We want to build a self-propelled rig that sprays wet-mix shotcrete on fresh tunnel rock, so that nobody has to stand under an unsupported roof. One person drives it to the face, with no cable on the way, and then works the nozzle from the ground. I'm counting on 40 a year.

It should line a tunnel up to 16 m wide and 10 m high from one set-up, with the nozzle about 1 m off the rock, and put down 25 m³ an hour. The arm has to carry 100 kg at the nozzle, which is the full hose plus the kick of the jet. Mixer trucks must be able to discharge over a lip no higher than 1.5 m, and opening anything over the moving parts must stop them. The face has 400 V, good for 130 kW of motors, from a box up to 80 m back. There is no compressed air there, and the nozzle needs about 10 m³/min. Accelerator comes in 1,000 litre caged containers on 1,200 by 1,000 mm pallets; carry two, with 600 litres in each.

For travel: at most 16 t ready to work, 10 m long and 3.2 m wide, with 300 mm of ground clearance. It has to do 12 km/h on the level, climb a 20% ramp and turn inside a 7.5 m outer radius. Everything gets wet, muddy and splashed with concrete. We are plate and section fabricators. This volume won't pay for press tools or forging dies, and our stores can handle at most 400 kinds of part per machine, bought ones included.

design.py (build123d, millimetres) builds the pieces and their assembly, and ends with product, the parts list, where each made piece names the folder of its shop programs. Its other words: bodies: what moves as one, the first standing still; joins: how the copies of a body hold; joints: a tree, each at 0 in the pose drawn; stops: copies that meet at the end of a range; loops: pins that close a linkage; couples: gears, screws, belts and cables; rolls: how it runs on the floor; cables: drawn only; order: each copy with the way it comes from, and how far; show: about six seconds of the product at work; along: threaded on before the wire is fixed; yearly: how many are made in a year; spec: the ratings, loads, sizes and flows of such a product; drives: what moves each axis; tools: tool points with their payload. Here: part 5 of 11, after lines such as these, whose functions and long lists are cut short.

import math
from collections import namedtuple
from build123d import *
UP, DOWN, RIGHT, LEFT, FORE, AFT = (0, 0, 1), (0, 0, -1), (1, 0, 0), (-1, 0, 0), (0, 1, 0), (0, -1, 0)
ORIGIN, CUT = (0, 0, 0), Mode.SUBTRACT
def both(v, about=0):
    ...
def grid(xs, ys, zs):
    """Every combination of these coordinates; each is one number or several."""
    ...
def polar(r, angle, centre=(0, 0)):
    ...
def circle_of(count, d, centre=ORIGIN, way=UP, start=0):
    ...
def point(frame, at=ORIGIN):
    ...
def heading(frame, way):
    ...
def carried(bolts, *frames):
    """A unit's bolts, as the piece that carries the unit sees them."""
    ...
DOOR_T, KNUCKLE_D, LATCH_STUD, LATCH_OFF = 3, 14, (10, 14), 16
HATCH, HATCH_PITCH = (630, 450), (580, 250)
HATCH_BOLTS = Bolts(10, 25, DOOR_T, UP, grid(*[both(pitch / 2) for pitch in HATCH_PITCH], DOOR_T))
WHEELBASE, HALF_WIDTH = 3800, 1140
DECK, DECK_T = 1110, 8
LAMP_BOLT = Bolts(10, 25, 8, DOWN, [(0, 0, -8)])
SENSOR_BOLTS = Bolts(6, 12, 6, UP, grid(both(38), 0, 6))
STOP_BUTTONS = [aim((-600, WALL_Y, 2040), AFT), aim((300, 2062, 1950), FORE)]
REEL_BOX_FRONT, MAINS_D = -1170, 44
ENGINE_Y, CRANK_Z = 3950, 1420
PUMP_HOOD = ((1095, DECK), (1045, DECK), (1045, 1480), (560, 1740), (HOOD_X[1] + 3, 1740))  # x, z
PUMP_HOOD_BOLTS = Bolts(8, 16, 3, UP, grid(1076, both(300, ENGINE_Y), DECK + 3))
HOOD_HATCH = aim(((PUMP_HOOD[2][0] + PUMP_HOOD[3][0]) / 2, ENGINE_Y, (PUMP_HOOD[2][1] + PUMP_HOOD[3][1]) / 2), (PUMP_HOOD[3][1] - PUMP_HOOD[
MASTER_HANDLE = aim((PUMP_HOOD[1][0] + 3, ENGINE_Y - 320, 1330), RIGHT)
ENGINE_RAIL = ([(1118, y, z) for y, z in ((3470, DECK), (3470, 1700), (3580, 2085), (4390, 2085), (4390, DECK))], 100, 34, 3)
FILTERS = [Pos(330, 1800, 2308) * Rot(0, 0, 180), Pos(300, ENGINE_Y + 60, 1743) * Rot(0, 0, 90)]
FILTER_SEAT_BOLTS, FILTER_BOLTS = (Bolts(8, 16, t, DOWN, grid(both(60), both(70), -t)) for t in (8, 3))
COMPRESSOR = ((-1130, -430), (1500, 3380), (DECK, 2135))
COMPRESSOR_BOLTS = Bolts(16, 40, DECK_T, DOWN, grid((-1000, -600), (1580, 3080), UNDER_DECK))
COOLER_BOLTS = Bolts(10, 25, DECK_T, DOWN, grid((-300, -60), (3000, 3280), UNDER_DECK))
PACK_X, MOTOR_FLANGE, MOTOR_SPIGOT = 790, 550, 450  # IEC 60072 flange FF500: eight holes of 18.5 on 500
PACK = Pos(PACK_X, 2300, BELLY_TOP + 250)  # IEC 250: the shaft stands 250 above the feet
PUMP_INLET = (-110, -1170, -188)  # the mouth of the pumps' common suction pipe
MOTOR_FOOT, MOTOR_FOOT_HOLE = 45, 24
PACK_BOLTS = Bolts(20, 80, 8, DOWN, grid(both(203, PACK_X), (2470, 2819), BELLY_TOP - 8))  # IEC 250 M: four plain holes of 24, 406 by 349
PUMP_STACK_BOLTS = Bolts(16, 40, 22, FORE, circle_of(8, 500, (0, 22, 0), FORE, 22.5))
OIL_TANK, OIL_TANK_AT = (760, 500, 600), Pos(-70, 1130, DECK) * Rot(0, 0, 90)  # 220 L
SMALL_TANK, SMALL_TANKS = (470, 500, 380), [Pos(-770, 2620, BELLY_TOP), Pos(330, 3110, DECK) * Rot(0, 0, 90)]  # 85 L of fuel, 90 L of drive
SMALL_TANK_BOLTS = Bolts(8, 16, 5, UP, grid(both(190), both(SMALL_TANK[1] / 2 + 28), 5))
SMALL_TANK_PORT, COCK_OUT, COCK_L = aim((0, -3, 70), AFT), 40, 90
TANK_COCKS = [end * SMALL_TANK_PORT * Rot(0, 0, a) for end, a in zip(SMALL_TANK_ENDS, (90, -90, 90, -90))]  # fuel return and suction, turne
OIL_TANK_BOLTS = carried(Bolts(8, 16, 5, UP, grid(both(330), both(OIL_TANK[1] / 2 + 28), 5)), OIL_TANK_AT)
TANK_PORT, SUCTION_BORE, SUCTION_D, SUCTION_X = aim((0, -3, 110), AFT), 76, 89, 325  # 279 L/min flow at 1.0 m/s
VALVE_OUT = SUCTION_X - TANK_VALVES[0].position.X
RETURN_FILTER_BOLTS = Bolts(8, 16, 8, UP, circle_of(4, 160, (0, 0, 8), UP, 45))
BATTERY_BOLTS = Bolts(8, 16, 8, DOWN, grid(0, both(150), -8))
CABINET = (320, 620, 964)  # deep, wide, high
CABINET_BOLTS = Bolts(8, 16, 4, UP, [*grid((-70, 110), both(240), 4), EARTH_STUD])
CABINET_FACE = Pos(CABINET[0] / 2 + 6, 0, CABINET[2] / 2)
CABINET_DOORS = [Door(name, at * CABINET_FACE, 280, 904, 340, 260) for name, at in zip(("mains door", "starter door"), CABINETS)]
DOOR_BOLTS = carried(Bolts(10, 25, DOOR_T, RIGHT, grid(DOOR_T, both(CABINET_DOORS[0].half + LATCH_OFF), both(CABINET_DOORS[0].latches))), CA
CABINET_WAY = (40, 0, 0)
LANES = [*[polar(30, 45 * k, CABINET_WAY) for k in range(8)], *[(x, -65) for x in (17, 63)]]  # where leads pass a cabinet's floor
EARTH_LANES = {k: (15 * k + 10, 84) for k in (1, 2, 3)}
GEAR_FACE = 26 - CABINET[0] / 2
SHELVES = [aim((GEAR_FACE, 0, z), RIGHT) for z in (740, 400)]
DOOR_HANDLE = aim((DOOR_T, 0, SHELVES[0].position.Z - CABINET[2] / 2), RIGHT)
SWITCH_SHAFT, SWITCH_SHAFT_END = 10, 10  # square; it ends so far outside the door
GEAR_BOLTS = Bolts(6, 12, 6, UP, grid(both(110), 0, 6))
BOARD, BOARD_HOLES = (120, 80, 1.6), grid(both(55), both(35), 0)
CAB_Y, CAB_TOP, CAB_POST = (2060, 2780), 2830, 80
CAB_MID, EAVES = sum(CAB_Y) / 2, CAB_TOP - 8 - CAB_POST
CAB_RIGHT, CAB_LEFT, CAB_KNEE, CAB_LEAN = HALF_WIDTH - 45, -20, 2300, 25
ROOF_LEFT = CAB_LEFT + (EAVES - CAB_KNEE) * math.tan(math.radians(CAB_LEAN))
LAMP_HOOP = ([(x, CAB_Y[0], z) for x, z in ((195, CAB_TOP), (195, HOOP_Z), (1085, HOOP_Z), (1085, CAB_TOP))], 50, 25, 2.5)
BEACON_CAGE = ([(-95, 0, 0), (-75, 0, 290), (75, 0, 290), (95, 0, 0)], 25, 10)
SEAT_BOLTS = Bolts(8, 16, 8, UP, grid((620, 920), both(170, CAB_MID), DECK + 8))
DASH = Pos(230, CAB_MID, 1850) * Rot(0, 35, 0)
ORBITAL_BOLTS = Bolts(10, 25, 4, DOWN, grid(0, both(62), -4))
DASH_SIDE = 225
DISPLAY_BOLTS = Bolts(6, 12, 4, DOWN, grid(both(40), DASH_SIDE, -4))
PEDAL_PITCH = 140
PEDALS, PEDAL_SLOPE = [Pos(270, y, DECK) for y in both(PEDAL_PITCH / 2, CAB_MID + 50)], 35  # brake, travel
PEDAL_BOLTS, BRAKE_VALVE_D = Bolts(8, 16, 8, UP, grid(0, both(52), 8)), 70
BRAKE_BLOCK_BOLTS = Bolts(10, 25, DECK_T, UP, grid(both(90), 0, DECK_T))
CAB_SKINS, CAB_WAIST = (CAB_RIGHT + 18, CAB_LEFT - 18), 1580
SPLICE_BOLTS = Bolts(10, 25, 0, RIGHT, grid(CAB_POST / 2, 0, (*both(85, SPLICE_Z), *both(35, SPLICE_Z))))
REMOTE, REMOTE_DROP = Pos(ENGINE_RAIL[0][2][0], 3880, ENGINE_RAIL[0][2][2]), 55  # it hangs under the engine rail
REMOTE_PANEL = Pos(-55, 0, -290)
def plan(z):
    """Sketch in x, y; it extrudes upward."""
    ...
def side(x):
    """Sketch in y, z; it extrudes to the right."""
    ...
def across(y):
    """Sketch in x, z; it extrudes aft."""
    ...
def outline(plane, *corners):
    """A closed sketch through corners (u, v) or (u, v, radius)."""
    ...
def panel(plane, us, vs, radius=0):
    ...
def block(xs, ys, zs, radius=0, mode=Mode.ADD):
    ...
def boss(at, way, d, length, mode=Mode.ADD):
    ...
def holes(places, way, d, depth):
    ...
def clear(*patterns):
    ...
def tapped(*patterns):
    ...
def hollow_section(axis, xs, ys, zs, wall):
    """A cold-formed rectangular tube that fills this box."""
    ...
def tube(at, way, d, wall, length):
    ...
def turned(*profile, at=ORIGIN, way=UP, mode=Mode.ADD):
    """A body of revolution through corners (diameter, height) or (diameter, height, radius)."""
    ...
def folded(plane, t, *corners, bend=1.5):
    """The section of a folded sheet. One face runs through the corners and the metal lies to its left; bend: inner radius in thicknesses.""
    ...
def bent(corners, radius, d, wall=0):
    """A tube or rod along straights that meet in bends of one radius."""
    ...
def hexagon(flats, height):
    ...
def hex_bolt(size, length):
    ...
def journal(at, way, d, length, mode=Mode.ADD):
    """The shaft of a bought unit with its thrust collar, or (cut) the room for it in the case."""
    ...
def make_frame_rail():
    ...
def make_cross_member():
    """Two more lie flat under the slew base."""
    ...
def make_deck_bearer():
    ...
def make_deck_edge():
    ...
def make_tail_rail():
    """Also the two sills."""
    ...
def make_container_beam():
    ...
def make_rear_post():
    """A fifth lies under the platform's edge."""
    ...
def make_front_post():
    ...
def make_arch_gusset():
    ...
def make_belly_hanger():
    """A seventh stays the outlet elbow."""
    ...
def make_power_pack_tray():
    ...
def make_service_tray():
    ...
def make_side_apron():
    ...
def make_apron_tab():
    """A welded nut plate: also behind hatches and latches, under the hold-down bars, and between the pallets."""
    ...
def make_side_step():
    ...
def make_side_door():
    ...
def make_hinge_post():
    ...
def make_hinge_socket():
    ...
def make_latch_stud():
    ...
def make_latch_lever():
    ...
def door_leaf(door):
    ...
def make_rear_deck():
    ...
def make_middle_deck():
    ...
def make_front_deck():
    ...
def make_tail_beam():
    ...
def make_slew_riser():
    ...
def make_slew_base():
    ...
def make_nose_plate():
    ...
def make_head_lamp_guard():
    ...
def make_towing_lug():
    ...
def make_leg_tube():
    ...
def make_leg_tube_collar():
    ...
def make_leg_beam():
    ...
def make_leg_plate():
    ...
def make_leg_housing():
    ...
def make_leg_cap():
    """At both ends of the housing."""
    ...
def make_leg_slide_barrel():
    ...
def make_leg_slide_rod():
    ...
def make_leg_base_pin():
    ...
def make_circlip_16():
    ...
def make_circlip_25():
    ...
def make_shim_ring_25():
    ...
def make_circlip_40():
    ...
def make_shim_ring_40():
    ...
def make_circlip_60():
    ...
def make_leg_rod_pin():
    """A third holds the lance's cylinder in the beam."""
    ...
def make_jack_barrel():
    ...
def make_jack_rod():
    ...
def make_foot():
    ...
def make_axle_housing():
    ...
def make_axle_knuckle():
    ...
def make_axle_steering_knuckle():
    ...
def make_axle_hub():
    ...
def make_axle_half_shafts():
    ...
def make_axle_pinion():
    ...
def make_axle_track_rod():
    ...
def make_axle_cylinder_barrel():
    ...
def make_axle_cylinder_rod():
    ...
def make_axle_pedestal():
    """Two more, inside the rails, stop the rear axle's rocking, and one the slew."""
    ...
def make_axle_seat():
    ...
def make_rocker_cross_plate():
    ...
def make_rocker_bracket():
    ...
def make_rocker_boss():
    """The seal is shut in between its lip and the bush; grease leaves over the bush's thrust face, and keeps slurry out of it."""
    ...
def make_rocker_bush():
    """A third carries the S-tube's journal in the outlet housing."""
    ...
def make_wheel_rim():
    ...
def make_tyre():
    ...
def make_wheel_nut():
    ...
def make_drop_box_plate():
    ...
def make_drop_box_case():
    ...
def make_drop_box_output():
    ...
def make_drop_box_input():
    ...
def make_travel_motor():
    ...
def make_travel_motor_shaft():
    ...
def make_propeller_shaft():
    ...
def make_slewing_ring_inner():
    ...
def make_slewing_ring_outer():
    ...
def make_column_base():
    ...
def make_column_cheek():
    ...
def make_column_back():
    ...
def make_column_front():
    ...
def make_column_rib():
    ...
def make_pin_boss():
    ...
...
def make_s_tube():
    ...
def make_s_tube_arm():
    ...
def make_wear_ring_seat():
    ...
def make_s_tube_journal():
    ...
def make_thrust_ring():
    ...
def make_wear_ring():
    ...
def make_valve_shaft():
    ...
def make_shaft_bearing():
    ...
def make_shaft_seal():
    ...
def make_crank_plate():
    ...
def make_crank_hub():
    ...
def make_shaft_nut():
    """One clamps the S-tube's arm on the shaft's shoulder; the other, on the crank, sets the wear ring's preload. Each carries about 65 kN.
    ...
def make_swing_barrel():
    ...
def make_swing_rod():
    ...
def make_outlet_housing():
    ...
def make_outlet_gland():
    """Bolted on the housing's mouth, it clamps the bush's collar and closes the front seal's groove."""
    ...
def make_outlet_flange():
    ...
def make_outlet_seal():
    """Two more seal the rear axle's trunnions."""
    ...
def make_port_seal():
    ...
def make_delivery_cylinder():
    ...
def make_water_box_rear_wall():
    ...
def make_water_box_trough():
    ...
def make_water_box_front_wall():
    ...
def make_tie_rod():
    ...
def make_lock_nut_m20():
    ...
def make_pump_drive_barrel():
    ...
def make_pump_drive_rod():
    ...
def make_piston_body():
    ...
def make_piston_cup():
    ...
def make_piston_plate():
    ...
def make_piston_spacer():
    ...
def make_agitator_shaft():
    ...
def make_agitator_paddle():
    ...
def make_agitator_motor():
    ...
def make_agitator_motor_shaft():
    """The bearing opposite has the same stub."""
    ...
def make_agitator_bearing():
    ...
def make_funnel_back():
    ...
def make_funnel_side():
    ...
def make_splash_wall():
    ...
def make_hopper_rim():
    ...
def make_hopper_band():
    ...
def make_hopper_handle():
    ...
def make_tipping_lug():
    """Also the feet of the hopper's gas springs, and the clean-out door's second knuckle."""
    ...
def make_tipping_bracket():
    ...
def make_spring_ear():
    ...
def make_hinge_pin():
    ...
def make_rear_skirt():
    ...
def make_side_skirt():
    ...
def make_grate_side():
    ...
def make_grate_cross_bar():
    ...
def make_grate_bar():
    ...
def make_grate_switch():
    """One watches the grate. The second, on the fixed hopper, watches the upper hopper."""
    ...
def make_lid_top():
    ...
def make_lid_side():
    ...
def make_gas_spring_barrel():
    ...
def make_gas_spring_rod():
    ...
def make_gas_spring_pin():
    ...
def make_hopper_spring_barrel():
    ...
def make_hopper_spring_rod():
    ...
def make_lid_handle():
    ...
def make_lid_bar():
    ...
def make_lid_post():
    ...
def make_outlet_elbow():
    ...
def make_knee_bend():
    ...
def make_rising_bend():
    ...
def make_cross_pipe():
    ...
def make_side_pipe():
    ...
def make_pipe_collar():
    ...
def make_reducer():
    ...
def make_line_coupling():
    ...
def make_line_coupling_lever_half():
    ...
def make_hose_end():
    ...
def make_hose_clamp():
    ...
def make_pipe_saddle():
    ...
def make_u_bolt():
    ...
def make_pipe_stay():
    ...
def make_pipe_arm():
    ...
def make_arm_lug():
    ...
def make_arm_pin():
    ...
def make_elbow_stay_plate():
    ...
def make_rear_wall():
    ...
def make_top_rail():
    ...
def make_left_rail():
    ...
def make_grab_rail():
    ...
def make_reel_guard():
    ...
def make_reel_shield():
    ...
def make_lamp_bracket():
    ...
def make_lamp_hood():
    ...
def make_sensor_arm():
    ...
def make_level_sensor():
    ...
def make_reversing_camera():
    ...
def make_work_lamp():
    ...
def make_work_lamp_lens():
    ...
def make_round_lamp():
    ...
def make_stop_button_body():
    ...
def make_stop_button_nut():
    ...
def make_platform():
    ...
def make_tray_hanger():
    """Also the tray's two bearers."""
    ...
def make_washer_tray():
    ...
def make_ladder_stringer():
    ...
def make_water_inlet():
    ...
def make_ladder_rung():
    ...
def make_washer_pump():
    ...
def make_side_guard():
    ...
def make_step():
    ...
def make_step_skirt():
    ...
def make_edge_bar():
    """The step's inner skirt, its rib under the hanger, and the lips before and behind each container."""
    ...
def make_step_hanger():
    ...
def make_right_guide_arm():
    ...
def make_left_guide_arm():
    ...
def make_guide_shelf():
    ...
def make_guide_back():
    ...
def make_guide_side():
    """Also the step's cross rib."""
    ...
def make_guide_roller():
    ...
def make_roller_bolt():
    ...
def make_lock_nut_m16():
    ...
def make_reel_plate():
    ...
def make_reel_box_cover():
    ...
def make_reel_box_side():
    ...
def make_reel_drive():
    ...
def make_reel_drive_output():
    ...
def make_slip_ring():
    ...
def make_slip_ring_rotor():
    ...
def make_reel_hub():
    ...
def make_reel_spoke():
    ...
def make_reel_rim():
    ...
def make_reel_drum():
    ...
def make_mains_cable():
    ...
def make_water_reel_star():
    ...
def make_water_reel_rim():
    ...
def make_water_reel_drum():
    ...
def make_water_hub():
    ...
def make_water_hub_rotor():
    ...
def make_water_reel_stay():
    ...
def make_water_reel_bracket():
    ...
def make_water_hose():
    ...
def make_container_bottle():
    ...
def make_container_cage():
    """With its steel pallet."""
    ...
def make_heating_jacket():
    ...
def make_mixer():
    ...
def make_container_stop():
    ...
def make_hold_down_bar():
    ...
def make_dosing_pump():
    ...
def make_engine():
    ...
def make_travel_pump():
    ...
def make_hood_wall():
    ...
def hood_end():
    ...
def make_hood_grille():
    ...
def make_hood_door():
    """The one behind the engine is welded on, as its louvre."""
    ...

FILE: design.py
def make_hood_bulkhead():
    with BuildPart() as part:
        hood_end()
        extrude(panel(side(0), both(330), (-50, 570), 40), amount=3, mode=CUT)
        boss((0, -130, 790), RIGHT, 110, 3, CUT)  # intake hose
    return part.part


def make_pump_hood():
    with BuildPart() as part:
        extrude(folded(across(ENGINE_Y + 420), 3, *PUMP_HOOD[::-1]), amount=840)
        extrude(panel(Plane(HOOD_HATCH).offset(-4), both(255), both(190), 20), amount=5, mode=CUT)
        boss(point(MASTER_HANDLE), LEFT, 31, 3, CUT)
        clear(carried(FILTER_BOLTS, FILTERS[1]), PUMP_HOOD_BOLTS, carried(HATCH_BOLTS._replace(grip=DOOR_T + 4), HOOD_HATCH))
        tapped(carried(SENSOR_BOLTS, MASTER_HANDLE))
    return part.part


def make_hatch():
    """On the pump hood, both ends of the canopy, the reel box and the water box."""
    with BuildPart() as part:
        block(*[both(size / 2) for size in HATCH], (0, DOOR_T), 10)
        for x in both(170):  # finger holes
            block(both(22, x), (100, 180), (0, DOOR_T), 20, CUT)
        clear(HATCH_BOLTS)
    return part.part


def make_pump_hood_end():
    with BuildPart() as part:
        extrude(outline(across(0), (PUMP_HOOD[-1][0], DECK), *[(x + 3 * (x > 0), z + 3 * (z > DECK)) for x, z in PUMP_HOOD[1:]]), amount=3)
        holes(grid((point(TANK_COCKS[3], (0, 0, COCK_OUT))[0], 760), 0, 1180), AFT, 50, 3)  # return and suction hose
    return part.part


def make_engine_rail():
    with BuildPart() as part:
        bent(*ENGINE_RAIL)
    return part.part


def make_air_filter():
    with BuildPart() as part:
        turned((0, -200), (250, -200, 15), (250, 150), (270, 150), (270, 220, 25), (0, 220), at=(0, 0, 150), way=RIGHT)
        turned((90, 220), (100, 212), (190, 212), (200, 220), at=(0, 0, 150), way=RIGHT, mode=CUT)  # the cover's ring
        for at in circle_of(3, 254, (105, 0, 150), RIGHT, 90):  # its clips
            boss(at, RIGHT, 24, 75)
        block(both(100), both(90), (0, 80), 10)
        turned((0, 200), (110, 200), (110, 350), (260, 360), (260, 440), (240, 440), (240, 520, 50), (0, 520), at=(-90, 0, 0))
        tapped(FILTER_BOLTS)
    return part.part


def make_compressor():
    with BuildPart() as part:
        (left, right), (rear, front), (foot, top) = COMPRESSOR
        block((left, right), (rear, front), (foot, top - 20), 15)
        block((left - 8, right + 8), (rear - 8, front + 8), (top - 20, top), 15)
        for k in range(4):  # doors, each with its lock
            y = rear + 40 + 455 * k
            extrude(panel(side(left - 8), (y, y + 435), (foot + 70, top - 50), 12), amount=8)
            boss((left - 8, y + 390, 1700), LEFT, 35, 8)
        extrude(panel(across(rear), (left + 45, left + 135), (1790, 2060), 8), amount=6)  # gauges and stop button
        for z in (2010, 1940, 1865):
            boss((left + 90, rear, z), AFT, 50, 25)
        tapped(COMPRESSOR_BOLTS)
    return part.part


def make_oil_cooler():
    with BuildPart() as part:
        block((-330, -30), (2870, 3330), (DECK, DECK + 60), 10)
        block((-230, -30), (2870, 3330), (DECK + 60, 2060), 10)
        tube((-230, 3100, 1750), LEFT, 420, 20, 90)
        boss((-230, 3100, 1750), LEFT, 140, 120)
        tapped(COOLER_BOLTS)
    return part.part


def make_power_pack_motor():
    with BuildPart() as part:
        turned((0, -5), (MOTOR_SPIGOT, -5), (MOTOR_SPIGOT, 0), (MOTOR_FLANGE, 0), (MOTOR_FLANGE, 22), (440, 22), (400, 40), (400, 620), (460, 620), (460, 760, 50), (0, 760), way=FORE)
        for k in range(12):  # fins
            extrude(panel(Plane((0, 600, 0), x_dir=(math.cos(math.pi * k / 12), 0, math.sin(math.pi * k / 12)), z_dir=AFT), both(228), both(4)), amount=530)
        for x in both(175):
            block(both(65, x), (130, 560), (-250, MOTOR_FOOT - 250))
            block(both(25, 0.75 * x), (130, 560), (MOTOR_FOOT - 250, -120))
        block(both(110), (150, 370), (180, 275), 15)  # terminal box
        holes(carried(PACK_BOLTS, PACK.inverse()).at, UP, MOTOR_FOOT_HOLE, PACK_BOLTS.grip + MOTOR_FOOT)
        holes(PUMP_STACK_BOLTS.at, AFT, 18.5, PUMP_STACK_BOLTS.grip)
    return part.part


def make_pump_stack():
    with BuildPart() as part:
        turned((0, 6), (MOTOR_SPIGOT + 0.1, 6), (MOTOR_SPIGOT + 0.1, 0), (MOTOR_FLANGE, 0), (MOTOR_FLANGE, 26), (420, 26), (360, 240), (0, 240), way=AFT)
        holes(grid(150, (-110, -185), 0), RIGHT, 50, 100)  # windows on the coupling
        x, mouth, z = PUMP_INLET
        boss((0, -290, z), AFT, SUCTION_D + 6, -240 - mouth)
        boss(PUMP_INLET, RIGHT, SUCTION_D, -x)
        for y, half, length in ((-240, 95, 200), (-440, 85, 190), (-630, 65, 130), (-760, 45, 80)):
            extrude(panel(across(y), both(half), both(half), 25), amount=length)
            boss((0, y - length / 2, 0), DOWN, 0.7 * half, -z)
        tapped(PUMP_STACK_BOLTS)
    return part.part


def tank_shell(size):
    width, length, height = size
    extrude(folded(across(length / 2), 3, (width / 2, 5), (width / 2, height), (-width / 2, height), (-width / 2, 5)), amount=length)
    boss((0, 0, height), DOWN, 60, 3, CUT)


def tank_end(size, ports, d):
    width, _, height = size
    extrude(outline(across(0), (-width / 2, 5), (width / 2, 5), (width / 2, height, 7.5), (-width / 2, height, 7.5)), amount=3)
    holes(ports, FORE, d, 3)


def make_oil_tank_floor():
    with BuildPart() as part:
        block(both(OIL_TANK[0] / 2 + 8), both(OIL_TANK[1] / 2 + 48), (0, 5), 10)
        clear(carried(OIL_TANK_BOLTS, OIL_TANK_AT.inverse()))
    return part.part


def make_oil_tank_shell():
    with BuildPart() as part:
        tank_shell(OIL_TANK)
    return part.part


def make_tank_valve():
    with BuildPart() as part:
        boss(ORIGIN, UP, SUCTION_D, VALVE_OUT)
        turned((0, -50), (SUCTION_D + 6, -50, 4), (SUCTION_D + 6, 50), (SUCTION_D, 50), (SUCTION_D, 90), (0, 90), at=(0, 0, VALVE_OUT), way=AFT)
        boss((0, 40, 60), FORE, 24, 30)
        block(both(10), (70, 76), (48, 210))  # its lever
        boss((0, -40, 25), AFT, 22, 25)  # drain cock
        boss(ORIGIN, UP, SUCTION_BORE, VALVE_OUT, CUT)
        boss((0, 42, VALVE_OUT), AFT, SUCTION_BORE + 2, 132, CUT)
    return part.part


def make_return_filter():
    with BuildPart() as part:
        turned((0, 0), (185, 0), (185, 8), (130, 8), (130, 500, 15), (30, 500), (30, 520), (0, 520))
        boss((0, 0, TANK_PORT.position.Z), FORE, SUCTION_D, 115)
        clear(RETURN_FILTER_BOLTS)
    return part.part


def make_oil_tank_end():
    with BuildPart() as part:
        tank_end(OIL_TANK, [point(TANK_PORT)], SUCTION_BORE)
    return part.part


def make_small_tank_floor():
    with BuildPart() as part:
        block(both(SMALL_TANK[0] / 2 + 8), both(SMALL_TANK[1] / 2 + 48), (0, 5), 10)
        clear(SMALL_TANK_BOLTS)
    return part.part


def make_small_tank_shell():
    with BuildPart() as part:
        tank_shell(SMALL_TANK)
    return part.part


def make_small_tank_end():
    """A fifth is the oil tank's baffle."""
    with BuildPart() as part:
        tank_end(SMALL_TANK, [point(SMALL_TANK_PORT)], 34)  # suction at one end, return at the other
    return part.part


def make_tank_cock():
    with BuildPart() as part:
        turned((30, 0), (48, 0), (48, 14), (38, 14), (38, COCK_OUT + 20, 6), (0, COCK_OUT + 20), (0, 18), (30, 18))  # weld-on boss and elbow
        turned((0, 0), (34, 0), (34, 24), (48, 24, 3), (48, 70, 3), (38, 70), (38, COCK_L), (0, COCK_L), at=(0, 0, COCK_OUT), way=AFT)
        boss((0, -47, COCK_OUT), UP, 12, 32)
        block(both(8), (-135, -38), (COCK_OUT + 30, COCK_OUT + 33), 4)  # its lever
    return part.part


def make_filler_neck():
    with BuildPart() as part:
        tube(ORIGIN, UP, 70, 5, 45)
        turned((0, 30), (60, 30), (60, 45), (85, 45), (85, 85, 10), (0, 85))
    return part.part


def make_battery():
    with BuildPart() as part:
        block(both(95), both(185), (0, 30), 8)
        block(both(87), both(175), (30, 235), 8)
        for y in both(130):
            boss((0, y, 235), UP, 18, 18)
        tapped(BATTERY_BOLTS)
    return part.part


def make_battery_isolator():
    with BuildPart() as part:
        block(both(20), (-75, 18), (0, 18), 8)
        boss((0, -30, 18), UP, 30, 22)  # the switch's knob
        boss(ORIGIN, UP, 18, 18, CUT)
    return part.part


def make_grommet():
    with BuildPart() as part:
        turned((94, 3), (114, 3), (114, 0), (100.1, 0), (100.1, -12), (94, -12))
    return part.part


def make_cable_gland():
    with BuildPart() as part:
        x = CABINET_WAY[0]
        block(both(58, x), both(103), (4, 38), 48)  # it plugs the hole in a cabinet's floor and the deck
        block(both(50.05, x), both(95.05), (-DECK_T - 2, 4), 40)
        block(both(47, x), both(92), (-DECK_T - 2, 18), 37, CUT)
        for places, d in (([(x, 0)], MAINS_D), ([(x, -60), (x, 60)], 30), (LANES, 12), (EARTH_LANES.values(), 8)):  # each hole has a membrane that shuts it or grips its cable
            holes([(*at, 18) for at in places], UP, d, 20)
    return part.part


# ---- Cabinets and electrics
def make_cabinet_floor():
    with BuildPart() as part:
        block(both(CABINET[0] / 2 + 5), both(CABINET[1] / 2 + 5), (0, 4), 5)
        block(both(50, CABINET_WAY[0]), both(95), (0, 4), 40, CUT)
        clear(CABINET_BOLTS)
    return part.part


def make_cabinet_shell():
    with BuildPart() as part:
        x, y = CABINET[0] / 2, CABINET[1] / 2
        extrude(folded(plan(4), 2, (x, y), (-x, y), (-x, -y), (x, -y)), amount=CABINET[2] - 4)
    return part.part


def make_cabinet_gear_plate():
    with BuildPart() as part:
        extrude(panel(side(GEAR_FACE - 6), both(150), (4, CABINET[2])), amount=6)
        holes([point(SHELVES[1], at) for at in BOARD_HOLES], LEFT, 3, 6)
        tapped(carried(GEAR_BOLTS, *SHELVES))
    return part.part


def doorway(x, inset):
    return panel(side(x), both(265 - inset), (45 + inset, CABINET[2] - 45 - inset), 20 - inset)


def make_cabinet_front():
    with BuildPart() as part:
        extrude(panel(side(CABINET[0] / 2), both(CABINET[1] / 2), (4, CABINET[2])), amount=6)
        extrude(doorway(CABINET[0] / 2, 0), amount=6, mode=CUT)
        tapped(DOOR_BOLTS)
    return part.part


def make_cabinet_roof():
    with BuildPart() as part:
        block((-CABINET[0] / 2 - 5, CABINET[0] / 2 + 18), both(CABINET[1] / 2 + 5), (CABINET[2], CABINET[2] + 3), 5)
    return part.part


def make_seal_seat():
    with BuildPart() as part:
        extrude(doorway(CABINET[0] / 2 - 3, -10), amount=3)  # behind the frame: the floor of a rebate 6 deep
        extrude(doorway(CABINET[0] / 2 - 3, 14), amount=3, mode=CUT)
    return part.part


def make_door_seal():
    with BuildPart() as part:
        extrude(doorway(CABINET[0] / 2, 1), amount=8.5)  # in its rebate the door squeezes it 30%
        extrude(doorway(CABINET[0] / 2, 13), amount=8.5, mode=CUT)
    return part.part


def make_cabinet_door():
    with BuildPart() as part:
        door_leaf(CABINET_DOORS[0])
        boss(point(DOOR_HANDLE), LEFT, 31, DOOR_T, CUT)
        tapped(carried(SENSOR_BOLTS, DOOR_HANDLE))
    return part.part


def make_cabinet_cover():
    with BuildPart() as part:
        extrude(panel(side(CABINET[0] / 2 + 6), both(CABINET[1] / 2), (20, CABINET[2] - 20), 10), amount=DOOR_T)  # on the two 24 V cabinets
        clear(DOOR_BOLTS)
    return part.part


def switchgear(width, height, depth):
    block(both(122), both(40), (0, 6), 5)
    block(both(width / 2), both(height / 2), (0, 0.6 * depth), 5)
    block(both(width / 2), both(height / 2 - 30), (0.6 * depth, depth), 5)
    clear(GEAR_BOLTS)


def switch_shaft(depth):
    """It reaches into the handle on the door."""
    block(both(SWITCH_SHAFT / 2), both(SWITCH_SHAFT / 2), (depth, CABINET_FACE.position.X + DOOR_T + SWITCH_SHAFT_END - GEAR_FACE))


def make_main_breaker():
    with BuildPart() as part:
        switchgear(185, 255, 130)
        switch_shaft(130)
    return part.part


def make_isolator_handle():
    """On both 400 V doors; the one on the hood works the battery's master switch through a flexible shaft."""
    with BuildPart() as part:
        block(both(48), both(48), (0, 6), 8)
        turned((0, -16), (30, -16), (30, 6), (44, 6), (44, 18), (0, 18))
        block(both(9), both(43), (18, 32), 6)
        clear(SENSOR_BOLTS)
        socket = both(SWITCH_SHAFT / 2 + 0.15)
        block(socket, socket, (-16, SWITCH_SHAFT_END + 3), mode=CUT)
        loft([panel(plan(-16), both(9), both(9)), panel(plan(-3), socket, socket)], mode=CUT)  # this funnel finds the shaft as the door swings shut
    return part.part


def make_motor_starter():
    with BuildPart() as part:
        switchgear(170, 230, 190)
    return part.part


def make_power_supply():
    with BuildPart() as part:
        switchgear(190, 310, 200)
        switch_shaft(200)
    return part.part


def make_controller():
    with BuildPart() as part:
        switchgear(150, 210, 55)
    return part.part


def make_board_pillar():
    """Four carry the board, and four more hold it down."""
    with BuildPart() as part:
        hexagon(5.5, 10)
        boss(ORIGIN, DOWN, 3, 6)
        boss((0, 0, 10), DOWN, 3, 7, CUT)
    return part.part


def make_stop_board():
    with BuildPart() as part:
        block(both(BOARD[0] / 2), both(BOARD[1] / 2), (0, BOARD[2]))
        holes(BOARD_HOLES, UP, 3.2, BOARD[2])
    return part.part


# ---- Canopy
def make_cab_post():
    with BuildPart() as part:
        hollow_section("Z", both(CAB_POST / 2), both(CAB_POST / 2), (DECK, EAVES + CAB_POST), 5)
        tapped(SPLICE_BOLTS)
    return part.part


def make_cab_short_post():
    """A third carries the compressor's air filter."""
    with BuildPart() as part:
        hollow_section("Z", both(CAB_POST / 2), both(CAB_POST / 2), (DECK, CAB_KNEE), 5)
    return part.part


def make_cab_leaning_post():
    with BuildPart() as part:
        length = (EAVES - CAB_KNEE) / math.cos(math.radians(CAB_LEAN))
        hollow_section("Z", both(CAB_POST / 2), both(CAB_POST / 2), (-50, length + 50), 5)
        for z, keep in ((0, Keep.TOP), (length, Keep.BOTTOM)):
            split(bisect_by=Plane(Pos(0, 0, z) * Rot(0, -CAB_LEAN, 0)), keep=keep)
    return part.part


def make_roof_beam():
    """Two more are the rear wall's posts."""
    with BuildPart() as part:
        hollow_section("X", (ROOF_LEFT - 45, CAB_RIGHT - CAB_POST / 2), both(CAB_POST / 2), (EAVES, EAVES + CAB_POST), 5)
    return part.part


def make_cab_tie():
    """Also the eight bearers of the belly trays."""
    with BuildPart() as part:
        hollow_section("Y", both(30), (CAB_Y[0] + CAB_POST / 2, CAB_Y[1] - CAB_POST / 2), (0, CAB_POST), 4)
    return part.part


def make_roof():
    with BuildPart() as part:
        block((ROOF_LEFT - 40, HALF_WIDTH - 5), (CAB_Y[0] - 38, CAB_Y[1] + 38), (CAB_TOP - 8, CAB_TOP), 10)
    return part.part


def make_cab_panel():
    with BuildPart() as part:
        extrude(panel(side(0), (CAB_Y[0] + CAB_POST / 2, CAB_Y[1] - CAB_POST / 2), (CAB_WAIST + CAB_POST, 2130)), amount=3)
    return part.part


def make_cab_rear_panel():
    with BuildPart() as part:
        extrude(panel(across(CAB_Y[0] + 2), (CAB_LEFT + CAB_POST / 2, CAB_RIGHT - CAB_POST / 2), (DECK, 2130)), amount=4)
        boss(point(STOP_BUTTONS[1]), AFT, 22.3, 4, CUT)
    return part.part


def make_dash():
    with BuildPart() as part:
        (x0, _, z0), (x1, _, z1) = point(DASH, (110, 0, 0)), point(DASH, (-110, 0, 0))
        extrude(folded(across(CAB_MID + 300), 4, (x0, z0 - 90), (x0, z0), (x1, z1), (CAB_LEFT - 18, z1)), amount=600)
        boss(point(DASH), heading(DASH, DOWN), 86, 4, CUT)
        clear(carried(ORBITAL_BOLTS, DASH), carried(DISPLAY_BOLTS, DASH))
    return part.part


def make_steering_unit():
    with BuildPart() as part:
        turned((0, -130), (85, -130), (85, 0), (150, 0), (150, 30), (55, 40), (55, 150), (0, 150))
        block(both(45), both(75), (60, 120), 15)  # column switch
        turned((0, 0), (14, 0), (14, 150), (28, 160), (28, 215, 8), (0, 215), at=(0, 0, 95), way=AFT)  # direction lever
        turned((0, 0), (24, 0), (24, 89), (40, 89), (40, 105, 8), (0, 105), at=(0, 0, 90), way=FORE)  # parking brake knob
        boss((0, 0, 90), RIGHT, 26, 53)  # start key
        journal((0, 0, 80), UP, 25, 70, CUT)
        tapped(ORBITAL_BOLTS)
    return part.part


def make_steering_wheel():
    with BuildPart() as part:
        journal((0, 0, 80), UP, 25, 90)
        boss((0, 0, 160), UP, 80, 40)
        for k in range(3):
            extrude(outline(plan(176), *[polar(r, 120 * k + a) for r, a in ((25, -40), (145, -5), (145, 5), (25, 40))]), amount=8)
        turned((272, 166, 9), (328, 166, 9), (328, 194, 9), (272, 194, 9))
    return part.part


def make_display():
    with BuildPart() as part:
        block(both(85), both(65, DASH_SIDE), (0, 45), 10)
        block(both(70), both(50, DASH_SIDE), (43, 45), 3, CUT)
        tapped(DISPLAY_BOLTS)
    return part.part


def make_pedal_unit():
    with BuildPart() as part:
        for y in (0, PEDAL_PITCH):
            sloped = Plane(Pos(75, y, 28) * Rot(0, PEDAL_SLOPE, 0))
            block((-60, 95), both(PEDAL_PITCH / 2 + 10, y), (0, 8), 10)
            extrude(outline(across(y + 30), (55, 8), (95, 8), (90, 45), (65, 58)), amount=60)
            boss((0, y, 8), UP, 36, 45)  # the boot over plunger and return spring
            extrude(panel(sloped.offset(18), (-250, 15), both(40), 12), amount=8)
            clear(carried(PEDAL_BOLTS, Pos(0, y, 0)))
        boss(ORIGIN, DOWN, BRAKE_VALVE_D, 130)
    return part.part


def make_brake_block():
    with BuildPart() as part:
        block(both(115), both(55), (-60, 0), 5)
        for x in both(55):
            turned((0, 60), (40, 60), (40, 75), (100, 75, 28), (100, 200, 45), (0, 200), at=(x, 0, 0), way=DOWN)
        tapped(BRAKE_BLOCK_BOLTS)
    return part.part


def make_remote_control():
    with BuildPart() as part:
        x, _, z = point(REMOTE_PANEL)
        block(both(75, x), both(180), (z - 100, z), 20)
        bent([(0, y, height) for y, height in ((-160, z), (-160, -REMOTE_DROP), (160, -REMOTE_DROP), (160, z))], 35, 16)  # guard and handle
        for at in grid(x - 50, (-140, -45, 45, 140), z):
            boss(at, UP, 14, 18)  # switches
        boss((x, 0, z - 100), DOWN, 45, 70)  # plug
        for y in both(95):  # joysticks
            turned((0, 0), (50, 0), (44, 15), (14, 35), (14, 60), (28, 70), (32, 120, 10), (0, 120), at=(x, y, z))
        turned((0, 0), (24, 0), (24, 14), (40, 14), (40, 30, 8), (0, 30), at=(x, 0, z))  # stop button
        rail = ENGINE_RAIL[2]
        for y in both(90):  # clips that snap on the rail
            block(both(5), both(20, y), (-REMOTE_DROP, -rail / 2 - 1))
            tube((0, y + 20, 0), AFT, rail + 6, 3, 40)
            block((0, rail), both(20, y), both(rail / 2 - 0.6), mode=CUT)
    return part.part


def make_seat():
    with BuildPart() as part:
        block((595, 945), both(195, CAB_MID), (DECK, DECK + 8), 15)
        block((650, 890), both(120, CAB_MID), (DECK + 8, 1500), 30)
        extrude(outline(across(CAB_MID + 235), (520, 1500, 20), (1010, 1500, 30), (1045, 2120, 30), (960, 2130, 38), (910, 1600, 50), (520, 1620, 45)), amount=470)
        clear(SEAT_BOLTS)
    return part.part


def make_lamp_hoop():
    with BuildPart() as part:
        bent(*LAMP_HOOP)
    return part.part


def make_lamp_tab():
    """Also the flag of the hopper's switch."""
    with BuildPart() as part:
        block(both(20), (-72.5, 20), (-8, 0), 4)
        clear(LAMP_BOLT)
    return part.part


def make_beacon_seat():
    """Also the seat of the compressor's air filter."""
    with BuildPart() as part:
        boss(ORIGIN, DOWN, 220, 8)
        clear(LAMP_BOLT)
        clear(FILTER_SEAT_BOLTS)
    return part.part


def make_beacon_cage():
    with BuildPart() as part:
        bent(*BEACON_CAGE)
    return part.part


def make_beacon():
    with BuildPart() as part:
        turned((0, 0), (135, 0), (135, 50), (122, 50), (110, 245, 35), (0, 245))
        tapped(LAMP_BOLT)
    return part.part


# ---- Bolts
def make_bolt_m6x12():
    with BuildPart() as part:
        hex_bolt(6, 12)
    return part.part


def make_bolt_m6x18():
    with BuildPart() as part:
        hex_bolt(6, 18)
    return part.part


def make_bolt_m8x16():
    with BuildPart() as part:
        hex_bolt(8, 16)
    return part.part


def make_bolt_m10x25():
    with BuildPart() as part:
        hex_bolt(10, 25)
    return part.part


def make_bolt_m10x40():
    with BuildPart() as part:
        hex_bolt(10, 40)
        turned((0, 0), (22.3, 0), (22.3, 1.5), (15, 3.5), (0, 3.5))
    return part.part


def make_bolt_m12x30():
    with BuildPart() as part:
        hex_bolt(12, 30)
    return part.part


def make_bolt_m16x40():
    with BuildPart() as part:
        hex_bolt(16, 40)
    return part.part


def make_bolt_m16x80():
    with BuildPart() as part:
        hex_bolt(16, 80)
    return part.part


def make_bolt_m20x50():
    with BuildPart() as part:
        hex_bolt(20, 50)
    return part.part


def make_bolt_m20x80():
    with BuildPart() as part:
        hex_bolt(20, 80)
    return part.part


def make_grease_nipple():
    with BuildPart() as part:
        hexagon(11, 3)
        turned((0, -5.5), (10, -5.5), (10, 3), (5, 5), (5, 7), (6.5, 8), (4.5, 10.5), (0, 10.5))
    return part.part


if __name__ == "__main__":
    frame_rail = make_frame_rail()
    cross_member = make_cross_member()
    deck_bearer = make_deck_bearer()
    deck_edge = make_deck_edge()
    tail_rail = make_tail_rail()
    container_beam = make_container_beam()
    rear_post = make_rear_post()
    front_post = make_front_post()
    arch_gusset = make_arch_gusset()
    belly_hanger = make_belly_hanger()
    power_pack_tray = make_power_pack_tray()
    service_tray = make_service_tray()
    side_apron = make_side_apron()
    apron_tab = make_apron_tab()
    side_step = make_side_step()
    side_door = make_side_door()
    hinge_post = make_hinge_post()
    hinge_socket = make_hinge_socket()
    latch_stud = make_latch_stud()
    latch_lever = make_latch_lever()

    rear_deck = make_rear_deck()
    middle_deck = make_middle_deck()
    front_deck = make_front_deck()
    tail_beam = make_tail_beam()
    slew_riser = make_slew_riser()
    slew_base = make_slew_base()
    nose_plate = make_nose_plate()
    head_lamp_guard = make_head_lamp_guard()
    towing_lug = make_towing_lug()
    leg_tube = make_leg_tube()
    leg_tube_collar = make_leg_tube_collar()
    leg_beam = make_leg_beam()
    leg_plate = make_leg_plate()
    leg_housing = make_leg_housing()
    leg_cap = make_leg_cap()
    leg_slide_barrel = make_leg_slide_barrel()
    leg_slide_rod = make_leg_slide_rod()
    leg_base_pin = make_leg_base_pin()
    circlip_16 = make_circlip_16()
    circlip_25 = make_circlip_25()
    shim_ring_25 = make_shim_ring_25()
    circlip_40 = make_circlip_40()
    shim_ring_40 = make_shim_ring_40()
    circlip_60 = make_circlip_60()
    leg_rod_pin = make_leg_rod_pin()
    jack_barrel = make_jack_barrel()
    jack_rod = make_jack_rod()
    foot = make_foot()
    axle_housing = make_axle_housing()
    axle_knuckle = make_axle_knuckle()
    axle_steering_knuckle = make_axle_steering_knuckle()
    axle_hub = make_axle_hub()
    axle_half_shafts = make_axle_half_shafts()
    axle_pinion = make_axle_pinion()
    axle_track_rod = make_axle_track_rod()
    axle_cylinder_barrel = make_axle_cylinder_barrel()
    axle_cylinder_rod = make_axle_cylinder_rod()
    axle_pedestal = make_axle_pedestal()
    axle_seat = make_axle_seat()
    rocker_cross_plate = make_rocker_cross_plate()
    rocker_bracket = make_rocker_bracket()
    rocker_boss = make_rocker_boss()
    rocker_bush = make_rocker_bush()
    wheel_rim = make_wheel_rim()
    tyre = make_tyre()
    wheel_nut = make_wheel_nut()
    drop_box_plate = make_drop_box_plate()
    drop_box_case = make_drop_box_case()
    drop_box_output = make_drop_box_output()
    drop_box_input = make_drop_box_input()
    travel_motor = make_travel_motor()
    travel_motor_shaft = make_travel_motor_shaft()
    propeller_shaft = make_propeller_shaft()
    slewing_ring_inner = make_slewing_ring_inner()
    slewing_ring_outer = make_slewing_ring_outer()
    column_base = make_column_base()
    column_cheek = make_column_cheek()
    column_back = make_column_back()
    column_front = make_column_front()
    column_rib = make_column_rib()
    pin_boss = make_pin_boss()
    slew_drive = make_slew_drive()
    slew_pinion = make_slew_pinion()
    rotary_union = make_rotary_union()
    rotary_union_stem = make_rotary_union_stem()
    outer_boom = make_outer_boom()
    boom_lug = make_boom_lug()
    pivot_boss = make_pivot_boss()
    pivot_bush = make_pivot_bush()
    mouth_collar = make_mouth_collar()
    boom_tail_plate = make_boom_tail_plate()
    lamp_bar = make_lamp_bar()
    lamp_plate = make_lamp_plate()
    hose_guide = make_hose_guide()
    eye_lug = make_eye_lug()
    inner_boom = make_inner_boom()
    tip_lug = make_tip_lug()
    anchor_boss = make_anchor_boss()
    slide_pad = make_slide_pad()
    pad_screw = make_pad_screw()
    pad_shim = make_pad_shim()
    reach_barrel = make_reach_barrel()
    reach_rod = make_reach_rod()
    head_barrel = make_head_barrel()
    head_rod = make_head_rod()
    inner_boom_pin = make_inner_boom_pin()
    lift_barrel = make_lift_barrel()
    lift_rod = make_lift_rod()
    levelling_barrel = make_levelling_barrel()
    levelling_rod = make_levelling_rod()
    column_pin = make_column_pin()
    levelling_pin = make_levelling_pin()
    boom_pin = make_boom_pin()
    pin_stop = make_pin_stop()
    boom_lamp = make_boom_lamp()
    head_cheek = make_head_cheek()
    head_table = make_head_table()
    head_valve_plate = make_head_valve_plate()
    valve_bank = make_valve_bank()
    head_junction_box = make_head_junction_box()
    inclination_sensor = make_inclination_sensor()
    turntable_case = make_turntable_case()
    turntable_ring = make_turntable_ring()
    cradle_base = make_cradle_base()
    cradle_skirt = make_cradle_skirt()
    cradle_tube = make_cradle_tube()
    cradle_collar = make_cradle_collar()
    clevis_lug = make_clevis_lug()
    lamp_yoke = make_lamp_yoke()
    lamp_roof = make_lamp_roof()
    signal_lamp = make_signal_lamp()
    beam = make_beam()
    beam_tail_plate = make_beam_tail_plate()
    lance = make_lance()
    lance_flange = make_lance_flange()
    beam_barrel = make_beam_barrel()
    beam_rod = make_beam_rod()
    lance_barrel = make_lance_barrel()
    lance_rod = make_lance_rod()
    clevis_pin = make_clevis_pin()
    lance_pin = make_lance_pin()
    rotary_actuator = make_rotary_actuator()
    rotary_actuator_output = make_rotary_actuator_output()
    wrist_flange = make_wrist_flange()
    wrist_cheek = make_wrist_cheek()
    holder_plate = make_holder_plate()
    wobble_shelf = make_wobble_shelf()
    gimbal_post = make_gimbal_post()
    gimbal_block = make_gimbal_block()
    yoke_strap = make_yoke_strap()
    yoke_tail = make_yoke_tail()
    nozzle_collar = make_nozzle_collar()
    shoulder_screw = make_shoulder_screw()
    ball_stud_piece = make_ball_stud()
    ball_socket = make_ball_socket()
    wobble_motor = make_wobble_motor()
    wobble_motor_shaft = make_wobble_motor_shaft()
    wobble_crank = make_wobble_crank()
    nozzle_body = make_nozzle_body()
    injection_ring = make_injection_ring()
    nozzle_o_ring = make_nozzle_o_ring()
    inlet_valve = make_inlet_valve()
    nozzle_tip = make_nozzle_tip()
    pump_web = make_pump_web()
    pump_hanger = make_pump_hanger()
    swing_yoke = make_swing_yoke()
    hopper_front_wall = make_hopper_front_wall()
    hopper_left_side = make_hopper_left_side()
    hopper_right_side = make_hopper_right_side()
    hopper_floor = make_hopper_floor()
    hopper_rear_wall = make_hopper_rear_wall()
    hopper_flange = make_hopper_flange()
    agitator_pad = make_agitator_pad()
    barrel_seat = make_barrel_seat()
    clean_out_gasket = make_clean_out_gasket()
    clean_out_door = make_clean_out_door()
    clean_out_lever = make_clean_out_lever()
    clean_out_grip = make_clean_out_grip()
    lock_pin = make_lock_pin()
    wear_plate = make_wear_plate()
    s_tube = make_s_tube()
    s_tube_arm = make_s_tube_arm()
    wear_ring_seat = make_wear_ring_seat()
    s_tube_journal = make_s_tube_journal()
    thrust_ring = make_thrust_ring()
    wear_ring = make_wear_ring()
    valve_shaft = make_valve_shaft()
    shaft_bearing = make_shaft_bearing()
    shaft_seal = make_shaft_seal()
    crank_plate = make_crank_plate()
    crank_hub = make_crank_hub()
    shaft_nut = make_shaft_nut()
    swing_barrel = make_swing_barrel()
    swing_rod = make_swing_rod()
    outlet_housing = make_outlet_housing()
    outlet_gland = make_outlet_gland()
    outlet_flange = make_outlet_flange()
    outlet_seal = make_outlet_seal()
    port_seal = make_port_seal()
    delivery_cylinder = make_delivery_cylinder()
    water_box_rear_wall = make_water_box_rear_wall()
    water_box_trough = make_water_box_trough()
    water_box_front_wall = make_water_box_front_wall()
    tie_rod = make_tie_rod()
    lock_nut_m20 = make_lock_nut_m20()
    pump_drive_barrel = make_pump_drive_barrel()
    pump_drive_rod = make_pump_drive_rod()
    piston_body = make_piston_body()
    piston_cup = make_piston_cup()
    piston_plate = make_piston_plate()
    piston_spacer = make_piston_spacer()
    agitator_shaft = make_agitator_shaft()
    agitator_paddle = make_agitator_paddle()
    agitator_motor = make_agitator_motor()
    agitator_motor_shaft = make_agitator_motor_shaft()
    agitator_bearing = make_agitator_bearing()
    funnel_back = make_funnel_back()
    funnel_side = make_funnel_side()
    splash_wall = make_splash_wall()
    hopper_rim = make_hopper_rim()
    hopper_band = make_hopper_band()
    hopper_handle = make_hopper_handle()
    tipping_lug = make_tipping_lug()
    tipping_bracket = make_tipping_bracket()
    spring_ear = make_spring_ear()
    hinge_pin = make_hinge_pin()
    rear_skirt = make_rear_skirt()
    side_skirt = make_side_skirt()
    grate_side = make_grate_side()
    grate_cross_bar = make_grate_cross_bar()
    grate_bar = make_grate_bar()
    grate_switch = make_grate_switch()
    lid_top = make_lid_top()
    lid_side = make_lid_side()
    gas_spring_barrel = make_gas_spring_barrel()
    gas_spring_rod = make_gas_spring_rod()
    gas_spring_pin = make_gas_spring_pin()
    hopper_spring_barrel = make_hopper_spring_barrel()
    hopper_spring_rod = make_hopper_spring_rod()
    lid_handle = make_lid_handle()
    lid_bar = make_lid_bar()
    lid_post = make_lid_post()
    outlet_elbow = make_outlet_elbow()
    knee_bend = make_knee_bend()
    rising_bend = make_rising_bend()
    cross_pipe = make_cross_pipe()
    side_pipe = make_side_pipe()
    pipe_collar = make_pipe_collar()
    reducer = make_reducer()
    line_coupling = make_line_coupling()
    line_coupling_lever_half = make_line_coupling_lever_half()
    hose_end = make_hose_end()
    hose_clamp = make_hose_clamp()
    pipe_saddle = make_pipe_saddle()
    u_bolt = make_u_bolt()
    pipe_stay = make_pipe_stay()
    pipe_arm = make_pipe_arm()
    arm_lug = make_arm_lug()
    arm_pin = make_arm_pin()
    elbow_stay_plate = make_elbow_stay_plate()
    rear_wall = make_rear_wall()
    top_rail = make_top_rail()
    left_rail = make_left_rail()
    grab_rail = make_grab_rail()
    reel_guard = make_reel_guard()
    reel_shield = make_reel_shield()
    lamp_bracket = make_lamp_bracket()
    lamp_hood = make_lamp_hood()
    sensor_arm = make_sensor_arm()
    level_sensor = make_level_sensor()
    reversing_camera = make_reversing_camera()
    work_lamp = make_work_lamp()
    work_lamp_lens = make_work_lamp_lens()
    round_lamp = make_round_lamp()
    stop_button_body = make_stop_button_body()
    stop_button_nut = make_stop_button_nut()
    platform = make_platform()
    tray_hanger = make_tray_hanger()
    washer_tray = make_washer_tray()
    ladder_stringer = make_ladder_stringer()
    water_inlet = make_water_inlet()
    ladder_rung = make_ladder_rung()
    washer_pump = make_washer_pump()
    side_guard = make_side_guard()
    step = make_step()
    step_skirt = make_step_skirt()
    edge_bar = make_edge_bar()
    step_hanger = make_step_hanger()
    right_guide_arm = make_right_guide_arm()
    left_guide_arm = make_left_guide_arm()
    guide_shelf = make_guide_shelf()
    guide_back = make_guide_back()
    guide_side = make_guide_side()
    guide_roller = make_guide_roller()
    roller_bolt = make_roller_bolt()
    lock_nut_m16 = make_lock_nut_m16()
    reel_plate = make_reel_plate()
    reel_box_cover = make_reel_box_cover()
    reel_box_side = make_reel_box_side()
    reel_drive = make_reel_drive()
    reel_drive_output = make_reel_drive_output()
    slip_ring = make_slip_ring()
    slip_ring_rotor = make_slip_ring_rotor()
    reel_hub = make_reel_hub()
    reel_spoke = make_reel_spoke()
    reel_rim = make_reel_rim()
    reel_drum = make_reel_drum()
    mains_cable = make_mains_cable()
    water_reel_star = make_water_reel_star()
    water_reel_rim = make_water_reel_rim()
    water_reel_drum = make_water_reel_drum()
    water_hub = make_water_hub()
    water_hub_rotor = make_water_hub_rotor()
    water_reel_stay = make_water_reel_stay()
    water_reel_bracket = make_water_reel_bracket()
    water_hose = make_water_hose()
    container_bottle = make_container_bottle()
    container_cage = make_container_cage()
    heating_jacket = make_heating_jacket()
    mixer = make_mixer()
    container_stop = make_container_stop()
    hold_down_bar = make_hold_down_bar()
    dosing_pump = make_dosing_pump()
    engine = make_engine()
    travel_pump = make_travel_pump()
    hood_wall = make_hood_wall()
    hood_grille = make_hood_grille()
    hood_door = make_hood_door()
    hood_bulkhead = make_hood_bulkhead()
    pump_hood = make_pump_hood()
    hatch = make_hatch()
    pump_hood_end = make_pump_hood_end()
    engine_rail = make_engine_rail()
    air_filter = make_air_filter()
    compressor = make_compressor()
    oil_cooler = make_oil_cooler()
    power_pack_motor = make_power_pack_motor()
    pump_stack = make_pump_stack()
    oil_tank_floor = make_oil_tank_floor()
    oil_tank_shell = make_oil_tank_shell()
    tank_valve = make_tank_valve()
    return_filter = make_return_filter()
    oil_tank_end = make_oil_tank_end()
    small_tank_floor = make_small_tank_floor()
    small_tank_shell = make_small_tank_shell()
    small_tank_end = make_small_tank_end()
    tank_cock = make_tank_cock()
    filler_neck = make_filler_neck()
    battery = make_battery()
    battery_isolator = make_battery_isolator()
    grommet = make_grommet()
